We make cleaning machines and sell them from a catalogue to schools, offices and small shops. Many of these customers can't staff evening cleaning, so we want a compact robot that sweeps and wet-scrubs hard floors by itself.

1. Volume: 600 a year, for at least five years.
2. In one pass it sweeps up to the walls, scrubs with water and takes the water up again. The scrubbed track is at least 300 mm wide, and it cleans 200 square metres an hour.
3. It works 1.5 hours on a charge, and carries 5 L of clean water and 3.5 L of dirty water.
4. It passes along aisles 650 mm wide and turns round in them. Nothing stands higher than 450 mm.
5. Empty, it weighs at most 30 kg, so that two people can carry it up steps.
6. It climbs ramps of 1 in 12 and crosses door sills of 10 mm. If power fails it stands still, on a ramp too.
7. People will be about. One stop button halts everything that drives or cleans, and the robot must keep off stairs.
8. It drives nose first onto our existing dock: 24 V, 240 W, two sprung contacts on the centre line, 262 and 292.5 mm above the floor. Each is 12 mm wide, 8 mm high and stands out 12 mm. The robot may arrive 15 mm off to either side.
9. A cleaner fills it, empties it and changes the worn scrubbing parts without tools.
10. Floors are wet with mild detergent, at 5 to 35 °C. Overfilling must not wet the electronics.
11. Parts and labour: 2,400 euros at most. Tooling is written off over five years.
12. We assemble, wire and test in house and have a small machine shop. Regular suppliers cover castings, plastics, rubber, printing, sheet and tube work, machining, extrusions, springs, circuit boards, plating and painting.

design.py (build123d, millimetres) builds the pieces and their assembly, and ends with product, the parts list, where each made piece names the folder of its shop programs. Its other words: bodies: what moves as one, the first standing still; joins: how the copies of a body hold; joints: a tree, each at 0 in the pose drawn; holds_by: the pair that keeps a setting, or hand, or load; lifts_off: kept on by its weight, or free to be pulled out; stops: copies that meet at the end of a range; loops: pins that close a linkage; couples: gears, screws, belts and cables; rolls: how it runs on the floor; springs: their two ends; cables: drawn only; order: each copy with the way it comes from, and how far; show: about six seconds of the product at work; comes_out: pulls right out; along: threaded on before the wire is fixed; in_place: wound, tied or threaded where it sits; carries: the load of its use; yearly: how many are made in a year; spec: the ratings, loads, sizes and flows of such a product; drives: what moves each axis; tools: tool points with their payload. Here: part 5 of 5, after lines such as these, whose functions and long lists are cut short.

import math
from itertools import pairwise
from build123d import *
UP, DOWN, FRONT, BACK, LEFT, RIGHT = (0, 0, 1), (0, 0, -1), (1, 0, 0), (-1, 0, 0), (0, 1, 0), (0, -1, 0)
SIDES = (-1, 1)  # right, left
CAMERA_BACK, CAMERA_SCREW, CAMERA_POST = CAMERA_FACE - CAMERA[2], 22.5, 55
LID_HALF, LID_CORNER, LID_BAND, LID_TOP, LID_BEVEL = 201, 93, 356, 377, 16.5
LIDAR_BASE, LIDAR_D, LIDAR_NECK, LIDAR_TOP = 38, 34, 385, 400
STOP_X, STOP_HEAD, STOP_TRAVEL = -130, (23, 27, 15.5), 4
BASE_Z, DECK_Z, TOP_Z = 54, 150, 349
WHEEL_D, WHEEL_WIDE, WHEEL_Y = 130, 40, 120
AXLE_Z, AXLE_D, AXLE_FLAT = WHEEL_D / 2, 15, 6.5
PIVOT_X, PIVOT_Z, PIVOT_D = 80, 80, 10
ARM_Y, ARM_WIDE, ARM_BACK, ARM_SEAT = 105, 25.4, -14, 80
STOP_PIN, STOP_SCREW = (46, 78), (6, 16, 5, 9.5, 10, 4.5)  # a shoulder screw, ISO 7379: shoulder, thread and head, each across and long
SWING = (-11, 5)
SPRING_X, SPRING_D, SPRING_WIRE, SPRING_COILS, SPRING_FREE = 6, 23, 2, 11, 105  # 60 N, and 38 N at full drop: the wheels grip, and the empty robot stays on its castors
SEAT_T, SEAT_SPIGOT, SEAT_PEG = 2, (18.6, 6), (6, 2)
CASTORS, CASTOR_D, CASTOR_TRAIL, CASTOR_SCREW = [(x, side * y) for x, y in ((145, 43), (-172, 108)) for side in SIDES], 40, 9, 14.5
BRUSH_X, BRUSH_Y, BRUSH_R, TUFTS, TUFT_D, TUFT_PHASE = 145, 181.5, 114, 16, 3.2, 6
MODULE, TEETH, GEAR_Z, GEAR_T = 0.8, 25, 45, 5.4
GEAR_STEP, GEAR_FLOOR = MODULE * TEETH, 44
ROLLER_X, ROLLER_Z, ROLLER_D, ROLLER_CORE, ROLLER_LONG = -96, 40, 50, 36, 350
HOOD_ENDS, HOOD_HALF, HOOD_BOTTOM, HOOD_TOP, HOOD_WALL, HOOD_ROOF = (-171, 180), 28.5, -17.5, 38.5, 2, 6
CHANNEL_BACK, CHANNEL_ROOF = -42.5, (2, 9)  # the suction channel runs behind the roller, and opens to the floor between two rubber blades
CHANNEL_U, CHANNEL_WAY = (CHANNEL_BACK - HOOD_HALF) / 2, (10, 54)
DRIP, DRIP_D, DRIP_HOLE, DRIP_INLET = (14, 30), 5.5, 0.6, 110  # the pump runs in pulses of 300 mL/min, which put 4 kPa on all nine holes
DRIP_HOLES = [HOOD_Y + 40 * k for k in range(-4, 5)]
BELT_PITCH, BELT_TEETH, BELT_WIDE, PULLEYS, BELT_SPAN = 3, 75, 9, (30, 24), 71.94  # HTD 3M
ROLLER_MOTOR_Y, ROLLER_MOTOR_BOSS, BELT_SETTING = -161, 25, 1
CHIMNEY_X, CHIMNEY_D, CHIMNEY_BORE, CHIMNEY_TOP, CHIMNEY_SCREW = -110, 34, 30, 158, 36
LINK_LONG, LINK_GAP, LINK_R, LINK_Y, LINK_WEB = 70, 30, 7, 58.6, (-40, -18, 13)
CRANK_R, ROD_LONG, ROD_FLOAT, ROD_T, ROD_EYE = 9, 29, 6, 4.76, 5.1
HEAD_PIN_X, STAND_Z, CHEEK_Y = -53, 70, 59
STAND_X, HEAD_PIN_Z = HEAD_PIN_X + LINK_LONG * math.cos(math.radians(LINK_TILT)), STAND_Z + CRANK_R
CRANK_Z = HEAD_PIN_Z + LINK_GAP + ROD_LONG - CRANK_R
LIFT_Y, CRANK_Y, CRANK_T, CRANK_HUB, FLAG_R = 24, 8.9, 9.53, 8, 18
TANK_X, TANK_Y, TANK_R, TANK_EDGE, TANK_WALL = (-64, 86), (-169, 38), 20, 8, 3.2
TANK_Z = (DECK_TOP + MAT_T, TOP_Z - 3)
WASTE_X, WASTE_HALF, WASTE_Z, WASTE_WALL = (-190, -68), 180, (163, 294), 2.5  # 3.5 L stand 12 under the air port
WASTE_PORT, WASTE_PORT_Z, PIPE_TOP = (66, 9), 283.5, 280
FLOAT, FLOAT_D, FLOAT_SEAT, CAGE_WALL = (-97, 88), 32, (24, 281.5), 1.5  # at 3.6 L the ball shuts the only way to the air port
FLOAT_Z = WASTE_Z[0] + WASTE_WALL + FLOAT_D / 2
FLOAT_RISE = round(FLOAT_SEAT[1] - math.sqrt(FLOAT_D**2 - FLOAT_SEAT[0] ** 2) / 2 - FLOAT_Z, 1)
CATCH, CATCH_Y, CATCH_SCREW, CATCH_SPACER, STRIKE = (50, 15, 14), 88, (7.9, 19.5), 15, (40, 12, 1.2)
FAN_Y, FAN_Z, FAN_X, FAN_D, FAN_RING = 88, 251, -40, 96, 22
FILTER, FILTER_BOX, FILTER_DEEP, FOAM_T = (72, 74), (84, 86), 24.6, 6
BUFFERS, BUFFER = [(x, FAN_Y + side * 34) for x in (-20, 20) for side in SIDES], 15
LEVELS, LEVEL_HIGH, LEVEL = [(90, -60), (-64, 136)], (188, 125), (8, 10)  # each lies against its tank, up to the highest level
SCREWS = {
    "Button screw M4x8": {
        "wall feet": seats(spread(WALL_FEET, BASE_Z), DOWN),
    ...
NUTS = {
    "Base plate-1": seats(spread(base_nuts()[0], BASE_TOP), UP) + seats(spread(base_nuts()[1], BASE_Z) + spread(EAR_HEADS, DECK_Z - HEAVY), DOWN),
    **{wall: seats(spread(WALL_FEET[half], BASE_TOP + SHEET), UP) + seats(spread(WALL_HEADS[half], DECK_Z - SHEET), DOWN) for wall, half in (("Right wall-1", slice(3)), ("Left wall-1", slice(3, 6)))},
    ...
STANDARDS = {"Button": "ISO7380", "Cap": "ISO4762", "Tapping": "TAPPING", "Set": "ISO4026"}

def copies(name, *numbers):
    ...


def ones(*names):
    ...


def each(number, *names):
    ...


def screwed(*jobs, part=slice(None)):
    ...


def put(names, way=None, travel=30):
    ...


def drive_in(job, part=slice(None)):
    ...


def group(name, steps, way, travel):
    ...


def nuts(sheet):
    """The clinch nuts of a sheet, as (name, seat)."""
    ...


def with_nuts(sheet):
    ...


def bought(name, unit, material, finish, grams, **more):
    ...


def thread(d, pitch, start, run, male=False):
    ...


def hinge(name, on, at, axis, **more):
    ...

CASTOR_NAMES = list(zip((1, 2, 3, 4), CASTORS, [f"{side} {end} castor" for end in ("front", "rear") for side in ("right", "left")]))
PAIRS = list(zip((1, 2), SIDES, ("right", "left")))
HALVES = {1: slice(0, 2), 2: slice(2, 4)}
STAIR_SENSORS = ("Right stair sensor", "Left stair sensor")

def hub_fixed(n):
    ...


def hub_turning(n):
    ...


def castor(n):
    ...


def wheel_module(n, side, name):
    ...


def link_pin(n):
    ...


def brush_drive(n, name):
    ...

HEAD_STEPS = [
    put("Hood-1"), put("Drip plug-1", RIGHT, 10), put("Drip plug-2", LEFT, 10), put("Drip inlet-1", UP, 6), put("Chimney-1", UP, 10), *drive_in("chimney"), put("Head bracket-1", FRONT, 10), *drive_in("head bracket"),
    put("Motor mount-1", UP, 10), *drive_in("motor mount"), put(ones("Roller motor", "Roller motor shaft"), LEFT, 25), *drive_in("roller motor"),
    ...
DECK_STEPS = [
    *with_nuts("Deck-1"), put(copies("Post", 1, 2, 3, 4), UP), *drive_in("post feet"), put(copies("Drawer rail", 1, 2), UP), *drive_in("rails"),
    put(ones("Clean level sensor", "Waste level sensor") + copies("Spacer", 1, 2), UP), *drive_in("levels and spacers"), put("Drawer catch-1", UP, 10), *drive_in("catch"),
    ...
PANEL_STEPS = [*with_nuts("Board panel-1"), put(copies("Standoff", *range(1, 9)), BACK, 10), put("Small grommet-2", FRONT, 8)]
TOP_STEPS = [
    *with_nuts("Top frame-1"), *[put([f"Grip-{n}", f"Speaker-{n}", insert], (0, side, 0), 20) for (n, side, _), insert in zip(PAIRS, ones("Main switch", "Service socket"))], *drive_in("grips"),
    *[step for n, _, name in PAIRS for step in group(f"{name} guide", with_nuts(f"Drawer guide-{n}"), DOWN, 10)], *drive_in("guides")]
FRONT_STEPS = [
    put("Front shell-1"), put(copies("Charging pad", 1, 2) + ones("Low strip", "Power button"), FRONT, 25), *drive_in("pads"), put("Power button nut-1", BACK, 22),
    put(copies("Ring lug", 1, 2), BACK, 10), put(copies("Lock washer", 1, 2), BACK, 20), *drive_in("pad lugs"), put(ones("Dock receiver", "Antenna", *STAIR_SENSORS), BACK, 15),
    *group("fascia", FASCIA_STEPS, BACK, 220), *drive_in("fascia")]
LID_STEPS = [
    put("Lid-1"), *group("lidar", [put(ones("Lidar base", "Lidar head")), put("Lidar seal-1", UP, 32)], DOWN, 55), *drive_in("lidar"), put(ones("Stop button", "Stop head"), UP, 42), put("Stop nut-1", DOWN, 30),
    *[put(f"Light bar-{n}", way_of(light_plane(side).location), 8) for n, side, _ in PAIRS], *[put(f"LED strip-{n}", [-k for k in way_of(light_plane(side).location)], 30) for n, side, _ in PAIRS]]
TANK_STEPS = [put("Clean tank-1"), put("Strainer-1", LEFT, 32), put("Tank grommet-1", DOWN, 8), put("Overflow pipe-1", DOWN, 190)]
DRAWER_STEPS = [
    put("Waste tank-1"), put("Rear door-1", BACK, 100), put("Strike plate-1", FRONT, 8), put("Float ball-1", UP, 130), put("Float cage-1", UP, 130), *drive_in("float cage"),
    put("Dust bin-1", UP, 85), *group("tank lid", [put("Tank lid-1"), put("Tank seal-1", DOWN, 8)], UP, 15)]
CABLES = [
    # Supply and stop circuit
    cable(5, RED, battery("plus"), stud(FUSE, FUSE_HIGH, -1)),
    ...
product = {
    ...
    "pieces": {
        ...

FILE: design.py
        **bought("Depth camera", "structured-light depth camera 90 x 25 x 25, USB 5 V 3 W", "aluminium", "#0c0c0e plastic", 75, threads=[thread(3, 0.5, (side * CAMERA_SCREW, 0, 0), 6) for side in SIDES]),
        **bought("Range sensor", "ultrasonic range sensor 5 V with adhesive gasket", "ABS", "#060607 plastic", 14), **bought("Line laser", "line laser obstacle sensor 5 V, class 1", "ABS", "black plastic", 16),
        **bought("Dock receiver", "infrared dock receiver 5 V, adhesive face", "ABS", "black plastic", 6), **bought("Cliff sensor", "infrared cliff sensor 5 V", "ABS", "#0e0e12 plastic", 7),
        **{k: v for name in STAIR_SENSORS for k, v in bought(name, "time-of-flight floor sensor 5 V, I2C, slanted lens, adhesive face", "ABS", "black plastic", 4).items()},
        **bought("Drop switch", "inductive proximity switch 8 x 8 x 18, top sensing to 2.5 mm, 5 to 30 V", "PBT", "yellow plastic", 4),
        **bought("Limit switch", "inductive proximity switch 8 x 8 x 18, front sensing to 2.5 mm, 5 to 30 V", "PBT", "yellow plastic", 4),
        **{k: v for name, high, grams in zip(("Clean level sensor", "Waste level sensor"), LEVEL_HIGH, (20, 14))
           for k, v in bought(name, f"capacitive level sensor {high} mm, 5 V", "ABS", "white plastic", grams, threads=[thread(3, 0.5, (0, 0, 0), 7)]).items()},
        **bought("Float ball", "hollow float ball 32 mm, polypropylene", "PP", "orange plastic", 14), **bought("Drain cock", "push-in drain cock 12 mm with 8 mm hose spout", "PP and rubber", "blue plastic", 9),
        **bought("Tank grommet", "rubber tank grommet, hole 16, for pipe 12, wall 3", "rubber", "black rubber", 1.6, flexible=True),
        **bought("Ring lug", "crimp ring terminal M3, bent up, 1.5-2.5 mm2", "copper, tinned", "tin", 0.8), **bought("Lock washer", "spring lock washer M3, DIN 127 B, 3.1 x 6.2 x 0.8", "zinc steel", "zinc steel", 0.1),
        **bought("Antenna", "adhesive Wi-Fi antenna 50 x 12", "FR4", "black plastic", 2), **bought("LED strip", "adhesive RGB LED strip 5 V 1 W, 138 mm", "FR4", "white plastic", 4),
        **bought("Speaker", "loudspeaker 36 mm, 8 ohm, 2 W, adhesive back", "steel", "black paint", 24), **bought("Main switch", "snap-in rocker switch 21 x 15, 6 A", "PA6", "black plastic", 5),
        **bought("Service socket", "snap-in USB socket 21 x 15", "PA6", "black plastic", 6),
        **bought("Water pump", "diaphragm pump 24 V 4 W, 300 mL/min", "PP and steel", "white plastic", 150), **bought("Water valve", "solenoid water valve 24 V 2 W, closed at rest", "POM and steel", "blue plastic", 70),
        **bought("Strainer", "push-in tank outlet 12 mm with strainer and 5 mm barb", "rubber", "black rubber", 5),
        **bought("Drip inlet", "hose barb M5, 5 mm", "stainless steel", "stainless steel", 3, threads=[thread(5, 0.8, (0, 0, 0), -5, True)]), **bought("Drip plug", "rubber plug 6.3 x 8", "rubber", "black rubber", 0.2),
        **bought("Filter", "pleated air filter 73 x 75 x 17 with a foam edge", "foam", "white foam", 22),
        **bought("Rubber mount", "rubber buffer mount 15 x 15 M4, two studs 10 mm", "rubber", "black rubber", 8, threads=[thread(4, 0.7, (0, 0, 0), -10, True), thread(4, 0.7, (0, 0, BUFFER), 10, True)]),
        **bought("Drawer catch", "magnetic catch 50 x 15, 6 kg", "ABS and ferrite magnet", "white plastic", 20),
        **bought("Spacer", "aluminium round spacer M3 x 15, threaded, outside 6", "aluminium", "aluminium", 0.9, threads=[thread(3, 0.5, (0, 0, 0), CATCH_SPACER)]),
        **bought("Strike plate", "adhesive strike plate 40 x 12", "steel", "zinc steel", 4.2),
        **bought("Grommet", "rubber grommet for a 35 mm hole, 35 x 28, 2 mm panel", "rubber", "black rubber", 5.3, flexible=True),
        **bought("Small grommet", "easy-fit rubber grommet, hole 16, bore 12, flanges 21 and 19", "rubber", "black rubber", 1.5, flexible=True),
        **{k: v for name in ("Wheel cable tie", "Roller cable tie") for k, v in bought(name, "cable tie 3.6 x 140, nylon, 180 N", "PA66", "white plastic", 0.4, flexible=True).items()},
        **bought("Bush", "flanged plain bush 10 x 12 x 10, flange 18, plastic", "POM", "grey plastic", 0.7),
        **bought("Crank pin", "shoulder screw 5 x 6, M4, 12.9", "steel", "black steel", 3.5, threads=[thread(4, 0.7, (0, 0, 0), -8, True)]),
        **bought("Stop pin", "shoulder screw 6 x 16, M5, ISO 7379, 12.9", "steel", "black steel", 7.3, threads=[thread(5, 0.8, (0, 0, 0), -STOP_SCREW[3], True)]),
        **{name: {"bought": unit} for name, unit in (("Magnet", "MAGNET 10x3"), ("Pivot clip", "DIN6799 8"), ("Link clip", "DIN6799 5"), ("Wall dowel", "ISO2338 4x8"), ("Standoff", "STANDOFF M3x8"), ("Clinch nut", "CLINCH M4"), ("Lock nut", "ISO10511 M4"),
                                                     ("Spindle bearing inner", "BEARING 686"), ("Spindle bearing outer", "BEARING 686"))},
        **{name: {"bought": f"{STANDARDS[name.split()[0]]} {name.split()[2]}", "finish": "stainless steel"} for name in SCREWS},
    },

    "bodies": {
        "frame": ["Base plate-1"],
        **{f"{name} arm": each(n, "Wheel arm", "Stop pin", "Spring seat") + copies("Bush", 2 * n - 1, 2 * n) + hub_fixed(n) + screwed("axles", part=HALVES[n]) for n, _, name in PAIRS},
        **{f"{name} wheel": hub_turning(n) for n, _, name in PAIRS},
        **{name: [f"Castor fork-{n}"] for n, _, name in CASTOR_NAMES},
        **{f"{name} wheel": [f"Castor wheel-{n}"] for n, _, name in CASTOR_NAMES},
        **{f"{name} brush": each(n, "Brush spindle", "Brush gear", "Brush hub", "Bristles") + copies("Spindle bearing inner", 2 * n - 1, 2 * n) + screwed("hubs", part=slice(n - 1, n)) for n, _, name in PAIRS},
        **{f"{name} idler": [f"Idler gear-{n}"] for n, _, name in PAIRS},
        **{f"{name} brush motor": [f"Brush motor shaft-{n}", f"Brush gear-{n + 2}"] for n, _, name in PAIRS},
        "lift": ones("Lift motor shaft", "Lift crank", "Crank pin") + screwed("crank"),
        "lift rod": ["Lift rod-1"], "lower link": ["Lift link-1"], "upper link": ["Lift link-2"],
        "head": ones("Hood", "Head bracket", "Head yoke", "Motor mount", "Roller motor", "Belt", "Belt guard", "Squeegee", "Front blade", "Chimney", "Drip inlet", "Drive cap", "Idle cap")
        + [c for n in (1, 2) for c in each(n, "Shaft seal", "Thumb screw", "Drip plug")]
        + copies("Roller bearing outer", 1, 2, 3, 4) + copies("Link pin", 3, 4) + copies("Link clip", 5, 6, 7, 8) + [name for name, _ in nuts("Head yoke-1")]
        + screwed("head", "head bracket", "motor mount", "chimney", "roller motor", "drive cap", "guard"),
        "roller": ones("Roller", "Drive shaft", "Idle shaft", "Roller pulley") + copies("Drive dog", 1, 2) + copies("Dog pin", 1, 2) + copies("Roller bearing inner", 1, 2, 3, 4) + screwed("roller pulley"),
        "roller motor": ones("Roller motor shaft", "Motor pulley") + screwed("motor pulley"),
        "drawer": ones("Waste tank", "Rear door", "Strike plate", "Dust bin", "Tank lid", "Tank seal", "Float cage") + screwed("float cage"), "float": ["Float ball-1"],
        "blower": ["Impeller-1"], "lidar": ["Lidar head-1"], "stop": ["Stop head-1"],
    },
    "joins": [
        *[[f"Magnet-{k}", holder, "glue"] for k, holder in enumerate(["Right hatch-1"] * 3 + ["Port flap-1"] + ["Left hatch-1"] * 3 + ["Port flap-2"], 1)],
        ["Skirt panel-1", "Left hatch-1", "glue"], *[[name, "Base plate-1", "press"] for name in copies("Wall dowel", 1, 2, 3, 4)],
        *[[f"Magnet-{k}", steel, "magnet"] for k, steel in enumerate(ones("Deck", "Deck", "Base plate", "Top frame") * 2, 1)],
        *[[sensor, "Fascia-1", "glue"] for sensor in copies("Range sensor", 1, 2, 3, 4) + ["Oval window-1"]],
        *[[name, "Front shell-1", "glue"] for name in ones("Low strip", "Dock receiver", "Antenna", *STAIR_SENSORS)],
        *[[name, "Lid-1", "glue"] for name in copies("Light bar", 1, 2) + copies("LED strip", 1, 2)],
        *[[name, "Top frame-1", "glue"] for name in copies("Speaker", 1, 2)],
        *[[name, "Top frame-1", "snap"] for name in ones("Main switch", "Service socket")],
        *[[name, "Deck-1", "snap"] for name in copies("Grommet", 1, 2) + ones("Small grommet", "Duct sleeve")],
        ["Small grommet-2", "Board panel-1", "snap"], ["Wheel cable tie-1", "Right wall-1", "tie"], ["Wheel cable tie-2", "Left wall-1", "tie"], ["Roller cable tie-1", "Right wall-1", "tie"],
        *[[name, sheet, "press"] for sheet in NUTS for name, _ in nuts(sheet)],
        ["Fill port-1", "Lid-1", "snap"], ["Strainer-1", "Clean tank-1", "snap"], ["Muffler-1", "Blower-1", "press"], ["Filter seal-1", "Filter box-1", "glue"], ["Filter-1", "Filter box-1", "press"],
        ["Tank grommet-1", "Clean tank-1", "snap"], ["Overflow pipe-1", "Tank grommet-1", "press"], ["Drain cock-1", "Clean tank-1", "snap"], ["Fill port-1", "Clean tank-1", "press"],
        ["Muffler-1", "Exhaust duct-1", "press"], ["Lidar seal-1", "Lidar base-1", "glue"], ["Lidar seal-1", "Lid-1", "press"],
        ["Rear door-1", "Waste tank-1", "glue"], ["Strike plate-1", "Waste tank-1", "glue"], ["Tank seal-1", "Tank lid-1", "glue"], ["Tank seal-1", "Waste tank-1", "press"], ["Dust bin-1", "Waste tank-1", "rests"],
        *[[name, "Board panel-1", "press"] for name in copies("Standoff", *range(1, 9))],
        *[[name, "Hood-1", "press"] for name in copies("Drip plug", 1, 2)],
        *[[name, f"Wheel arm-{n}", "press"] for n in (1, 2) for name in copies("Bush", 2 * n - 1, 2 * n)],
        *[[f"Spring seat-{n}", f"Wheel arm-{n}", "rests"] for n in (1, 2)],
        *[[name, f"Gear case-{n}", "press"] for n in (1, 2) for name in copies("Spindle bearing outer", 2 * n - 1, 2 * n)],
        *[[name, cap, "press"] for n, cap in enumerate(ones("Drive cap", "Idle cap"), 1) for name in copies("Roller bearing outer", 2 * n - 1, 2 * n) + [f"Shaft seal-{n}"]],
        *[[name, "Idle shaft-1", "press"] for name in copies("Roller bearing inner", 3, 4)],
        *[[f"Dog pin-{n}", name, "press"] for n, shaft in enumerate(ones("Drive shaft", "Idle shaft"), 1) for name in (shaft, f"Drive dog-{n}")],
        *[[f"Brush gear-{k}", shaft, "press"] for k, shaft in enumerate(copies("Brush spindle", 1, 2) + copies("Brush motor shaft", 1, 2), 1)],
    ],
    "joints": [
        *[hinge(f"{name} arm", "frame", (PIVOT_X, side * ARM_Y, PIVOT_Z), LEFT, range=list(SWING)) for _, side, name in PAIRS],
        *[hinge(f"{name} wheel", f"{name} arm", (0, side * (WHEEL_Y + WHEEL_WIDE / 2), AXLE_Z), LEFT) for _, side, name in PAIRS],
        *[hinge(name, "frame", (x, y, 45), UP) for _, (x, y), name in CASTOR_NAMES],
        *[hinge(f"{name} wheel", name, (x - CASTOR_TRAIL, y, CASTOR_D / 2), LEFT) for _, (x, y), name in CASTOR_NAMES],
        *[hinge(f"{name} {part}", "frame", (BRUSH_X, side * (BRUSH_Y - k * GEAR_STEP), GEAR_Z), UP) for _, side, name in PAIRS for k, part in enumerate(("brush", "idler", "brush motor"))],
        hinge("lift", "frame", (HEAD_PIN_X, LIFT_Y, CRANK_Z), LEFT, range=[0, 180]),
        hinge("lift rod", "lift", (HEAD_PIN_X, CRANK_Y - 3, CRANK_Z + CRANK_R), LEFT),
        hinge("lower link", "frame", (STAND_X, 0, STAND_Z), LEFT),
        hinge("upper link", "frame", (STAND_X, 0, STAND_Z + LINK_GAP), LEFT),
        hinge("head", "lower link", (HEAD_PIN_X, 0, HEAD_PIN_Z), LEFT),
        hinge("roller", "head", (ROLLER_X, 0, ROLLER_Z), LEFT),
        hinge("roller motor", "head", (ROLLER_X, ROLLER_MOTOR_Y, ROLLER_Z + BELT_SPAN), LEFT),
        hinge("blower", "frame", (FAN_X + 50, FAN_Y, FAN_Z), FRONT),
        hinge("lidar", "frame", (0, 0, LIDAR_NECK), UP),
        {"name": "stop", "type": "slide", "on": "frame", "moves": "stop", "at": [STOP_X, 0, LID_TOP], "axis": list(DOWN), "range": [0, STOP_TRAVEL], "holds_by": ones("Stop head", "Stop button")},
        {"name": "drawer", "type": "slide", "on": "frame", "moves": "drawer", "at": [CHIMNEY_X, 0, WASTE_Z[0]], "axis": list(BACK), "range": [0, 140], "comes_out": True, "lifts_off": True,
         "holds_by": ones("Strike plate", "Drawer catch")},
        {"name": "float", "type": "slide", "on": "drawer", "moves": "float", "at": [*FLOAT, FLOAT_Z], "axis": list(UP), "range": [0, FLOAT_RISE], "holds_by": "load"},
    ],
    "stops": [{"joint": f"{name} arm", "at": end, "between": [f"Stop pin-{n}", f"{name.title()} wall-1"]} for n, _, name in PAIRS for end in SWING]
    + [{"joint": "float", "at": 0, "between": ones("Float ball", "Waste tank")}, {"joint": "float", "at": FLOAT_RISE, "between": ones("Float ball", "Float cage")}],
    "loops": [{"between": ["upper link", "head"], "at": [HEAD_PIN_X, 0, HEAD_PIN_Z + LINK_GAP], "axis": list(LEFT)},
              {"between": ["lift rod", "head"], "at": [HEAD_PIN_X, CRANK_Y - 3, HEAD_PIN_Z + LINK_GAP], "axis": list(LEFT)}],
    "couples": [
        *[{"follows": f"{name} idler", "drive": f"{name} brush", "ratio": -1, "between": each(n, "Idler gear", "Brush gear")} for n, _, name in PAIRS],
        *[{"follows": f"{name} brush motor", "drive": f"{name} idler", "ratio": -1, "between": [f"Brush gear-{n + 2}", f"Idler gear-{n}"]} for n, _, name in PAIRS],
        {"follows": "roller motor", "drive": "roller", "between": ones("Motor pulley", "Roller pulley"), "belt": "Belt-1"},
    ],
    "springs": [{"copy": f"Wheel spring-{n}", "from": [f"{name} arm", [SPRING_X, side * ARM_Y, ARM_SEAT + SEAT_T]], "to": ["frame", [SPRING_X, side * ARM_Y, DECK_Z - SEAT_T]]} for n, side, name in PAIRS],
    "rolls": {"along": list(FRONT), "wheels": [["right wheel", "Tyre-1"], ["left wheel", "Tyre-2"], *[[f"{name} wheel", f"Castor wheel-{n}"] for n, _, name in CASTOR_NAMES]]},
    "drives": [
        *[{"joint": f"{name} wheel", "by": each(n, "Hub stator", "Hub rotor"), "rated": 2.5, "peak": 5, "speed": 264, "brake": True} for n, _, name in PAIRS],
        *[{"joint": f"{name} brush", "by": each(n, "Brush motor", "Brush motor shaft"), "rated": 0.32, "peak": 0.5, "speed": 600} for n, _, name in PAIRS],
        {"joint": "roller", "by": ones("Roller motor", "Roller motor shaft"), "rated": 0.95, "peak": 1.2, "speed": 1800},
        {"joint": "lift", "by": ones("Lift motor", "Lift motor shaft"), "rated": 1, "peak": 1.2, "speed": 60, "brake": True},
        {"joint": "blower", "by": ones("Blower", "Impeller"), "rated": 0.045, "peak": 0.08, "speed": 96000},
        {"joint": "lidar", "by": ones("Lidar base", "Lidar head"), "rated": 0.002, "peak": 0.004, "speed": 3600},
    ],
    "tools": [{"on": "Clean tank-1", "at": [sum(TANK_X) / 2, sum(TANK_Y) / 2, sum(TANK_Z) / 2], "payload_kg": 5}, {"on": "Waste tank-1", "at": [sum(WASTE_X) / 2, 0, sum(WASTE_Z) / 2], "payload_kg": 3.5}],
    # Rails
    #   battery 24 V, 30 A: pack with its own protection and thermistor, main fuse, 4 mm2 leads to the power board; the charging pads take 10 A at 24 V through an ideal diode, which keeps them dead off the dock, to a step-up charger on the power board, which fills the pack at up to 29.4 V
    #   motor bus 24 V, 30 A: from the battery rail through the contactor, whose coil hangs on the logic rail behind the stop button's first contact and a latch on the control board;
    #     the second contact clears that latch and tells the controller, and after a stop only a press of the power button sets it again
    #   wheels 24 V, 20 A fuse, and tools 24 V, 10 A fuse: from the motor bus, to the wheel driver and to the control board
    #   logic 24 V, 3 A fuse: from the battery rail through the main switch and a transistor, which the power button turns on and the controller holds
    #   12 V, 3 A: converter on the power board, for the computer, which gives 5 V by USB and drives the speakers
    #   5 V, 3 A and 3.3 V, 0.5 A: on the control board, for the microcontroller, sensors and lights
    # Loads and inputs, by driver and socket
    #   hub motors, 7 A peak each, with Hall sensors, encoders and brake coils of 0.25 A in the same cable: wheel driver, right and left; the brakes close whenever the motor bus is dead
    #     the driver holds the robot to 0.3 m/s, and the computer to 0.15 m/s down a ramp and 0.1 m/s backwards
    #   roller 3.4 A peak: a low-side switch with a current shunt, control board, roller
    #   side brushes, limited to 0.5 A each, and lift, limited to 0.2 A: a DRV8871 bridge each, control board, right brush, left brush, lift
    #   blower 4.2 A: its own driver, with a speed line, control board, blower; pump 0.2 A and valve 0.1 A: low-side switches, pump and valve
    #   range sensors, line laser, dock receiver, stair sensors: control board, fascia; cliff sensors: cliffs; wheel-drop and lift switches: switches; tank levels: clean level, waste level
    #   power button: button; light strips: lights; stop button: power board, stop; contactor coil 0.15 A: power board, coil; the stop and power signals between the boards: link
    #   depth camera, lidar, antenna, speakers, service socket, battery data: computer; CAN from the computer to the control board and to the wheel driver
    "cables": CABLES,
    "order": [
        *with_nuts("Base plate-1"), put(copies("Wall dowel", 1, 2, 3, 4), UP, 10), put(castor(1), DOWN), put(castor(2), DOWN), *drive_in("front castors"), put("Link stand-1", UP), *drive_in("stand"),
        *[step for k in (1, 2) for step in (put(f"Lift link-{k}", BACK), *link_pin(k))],
        *group("yoke", with_nuts("Head yoke-1"), BACK, 40), *link_pin(3), put("Lift rod-1", UP, 40), *link_pin(4),
        *[step for n, side, name in PAIRS for step in group(f"{name} wall", with_nuts(f"{name.title()} wall-1"), UP, 110)],
        *drive_in("wall feet"), put(copies("Drop switch", 1, 2), UP, 10), *drive_in("drop switches"),
        *[step for pair in PAIRS for step in wheel_module(*pair)],
        *[step for n, _, name in PAIRS for step in brush_drive(n, name)], *drive_in("brush motors"), *drive_in("gear cases"),
        put(copies("Sensor arm", 1, 2), DOWN, 10), *drive_in("sensor arms"), put(copies("Cliff sensor", 3, 4), DOWN), *drive_in("side cliffs"),
        put("Battery strap-1", UP, 95), *drive_in("strap"), put(ones("Contactor", "Main fuse"), UP, 70), *drive_in("contactor and fuse"),
        put(copies("Spring seat", 1, 2), UP, 70), put(copies("Wheel spring", 1, 2), UP, 70), put(copies("Spring seat", 3, 4), UP, 12),
        *group("deck", DECK_STEPS, UP, 170), *drive_in("wall heads"), put("Crank pin-1", RIGHT, 215),
        put(ones("Water pump", "Water valve"), UP, 100), *drive_in("pump and valve"), put(copies("Rubber mount", 1, 2, 3, 4), UP, 12), put("Fan bracket-1", UP), put(copies("Lock nut", 1, 2, 3, 4), UP, 10),
        *group("blower", [put(ones("Blower", "Impeller")), put("Muffler-1", LEFT, 16), put("Exhaust duct-1", LEFT, 16)], UP, 290), *drive_in("exhaust"),
        put("Filter box-1", BACK), *drive_in("blower"), put("Filter seal-1", BACK), put("Filter-1", BACK),
        put("Tank mat-1", UP, 200), *group("clean tank", TANK_STEPS, UP, 210), put("Drain cock-1", DOWN, 16),
        *group("board panel", PANEL_STEPS, UP, 200), *drive_in("panel"), put(ones("Power board", "Control board"), FRONT), *drive_in("boards"), put(ones("Wheel driver", "Computer"), FRONT), *drive_in("boxes"),
        *group("top frame", TOP_STEPS, UP, 50), *drive_in("post heads"),
        {"put": copies("Wheel cable tie", 1, 2) + ["Roller cable tie-1"], "in_place": "tied"}, put("Battery-1", FRONT, 160), *drive_in("battery"),
        *group("front", FRONT_STEPS, FRONT, 210), put("Rear shell-1", BACK, 210), *drive_in("shell top"), *drive_in("shell bottom"),
        *group("lid", LID_STEPS, UP, 30), *drive_in("lid"), put("Fill port-1", UP, 42),
        *group("drawer", DRAWER_STEPS, BACK, 140), put("Skirt-1", DOWN, 60), *drive_in("skirt"), *group("cleaning head", HEAD_STEPS, DOWN, 150), *drive_in("head"),
        put(copies("Brush hub", 1, 2), DOWN, 16), put(copies("Bristles", 1, 2), DOWN), *drive_in("hubs"),
        *group("right hatch", [put("Right hatch-1"), put(copies("Magnet", 1, 2, 3), LEFT, 6)], RIGHT, 20),
        *group("left hatch", [put("Left hatch-1"), put(copies("Magnet", 5, 6, 7), RIGHT, 6), put("Skirt panel-1", RIGHT, 20)], LEFT, 40),
        *[step for n, side, name in PAIRS for step in group(f"{name} flap", [put(f"Port flap-{n}"), put(f"Magnet-{4 * n}", (0, -side, 0), 6)], (0, side, 0), 30)],
    ],
    "show": [
        {"move": {"lift": 109, "lidar": 720}, "light": True, "seconds": 1.2},
        {"move": {"roll": 450, "right brush": 1080, "left brush": -1080, "roller": 1800, "blower": 3600, "lidar": 2520}, "seconds": 3, "steady": True},
        {"move": {"lift": 0, "lidar": 3240}, "seconds": 1},
        {"move": {"drawer": 110}, "seconds": 0.8},
        {"move": {"drawer": 0}, "seconds": 0.8},
    ],
    "carries": [{"on": ["Clean tank-1"], "newtons": 50}, {"on": ["Waste tank-1"], "newtons": 40}],
    "spec": {"size": [460, 591, 400], "grams": 27000, "volts": 24, "watts": 240, "run_hours": 1.5, "flows": [
        {"of": "air", "in": [ROLLER_X + CHANNEL_U, 0, ROLLER_Z + CHANNEL_ROOF[0]], "out": [FAN_X - FILTER_DEEP, FAN_Y, WASTE_PORT_Z], "bore": 5},
        {"of": "water", "bar": 0.2, "in": [ROLLER_X + DRIP[0], DRIP_INLET, ROLLER_Z + HOOD_TOP + 11], "out": [ROLLER_X + DRIP[0], DRIP_HOLES[4], ROLLER_Z + DRIP[1] - 4], "bore": 0.5}]},
}
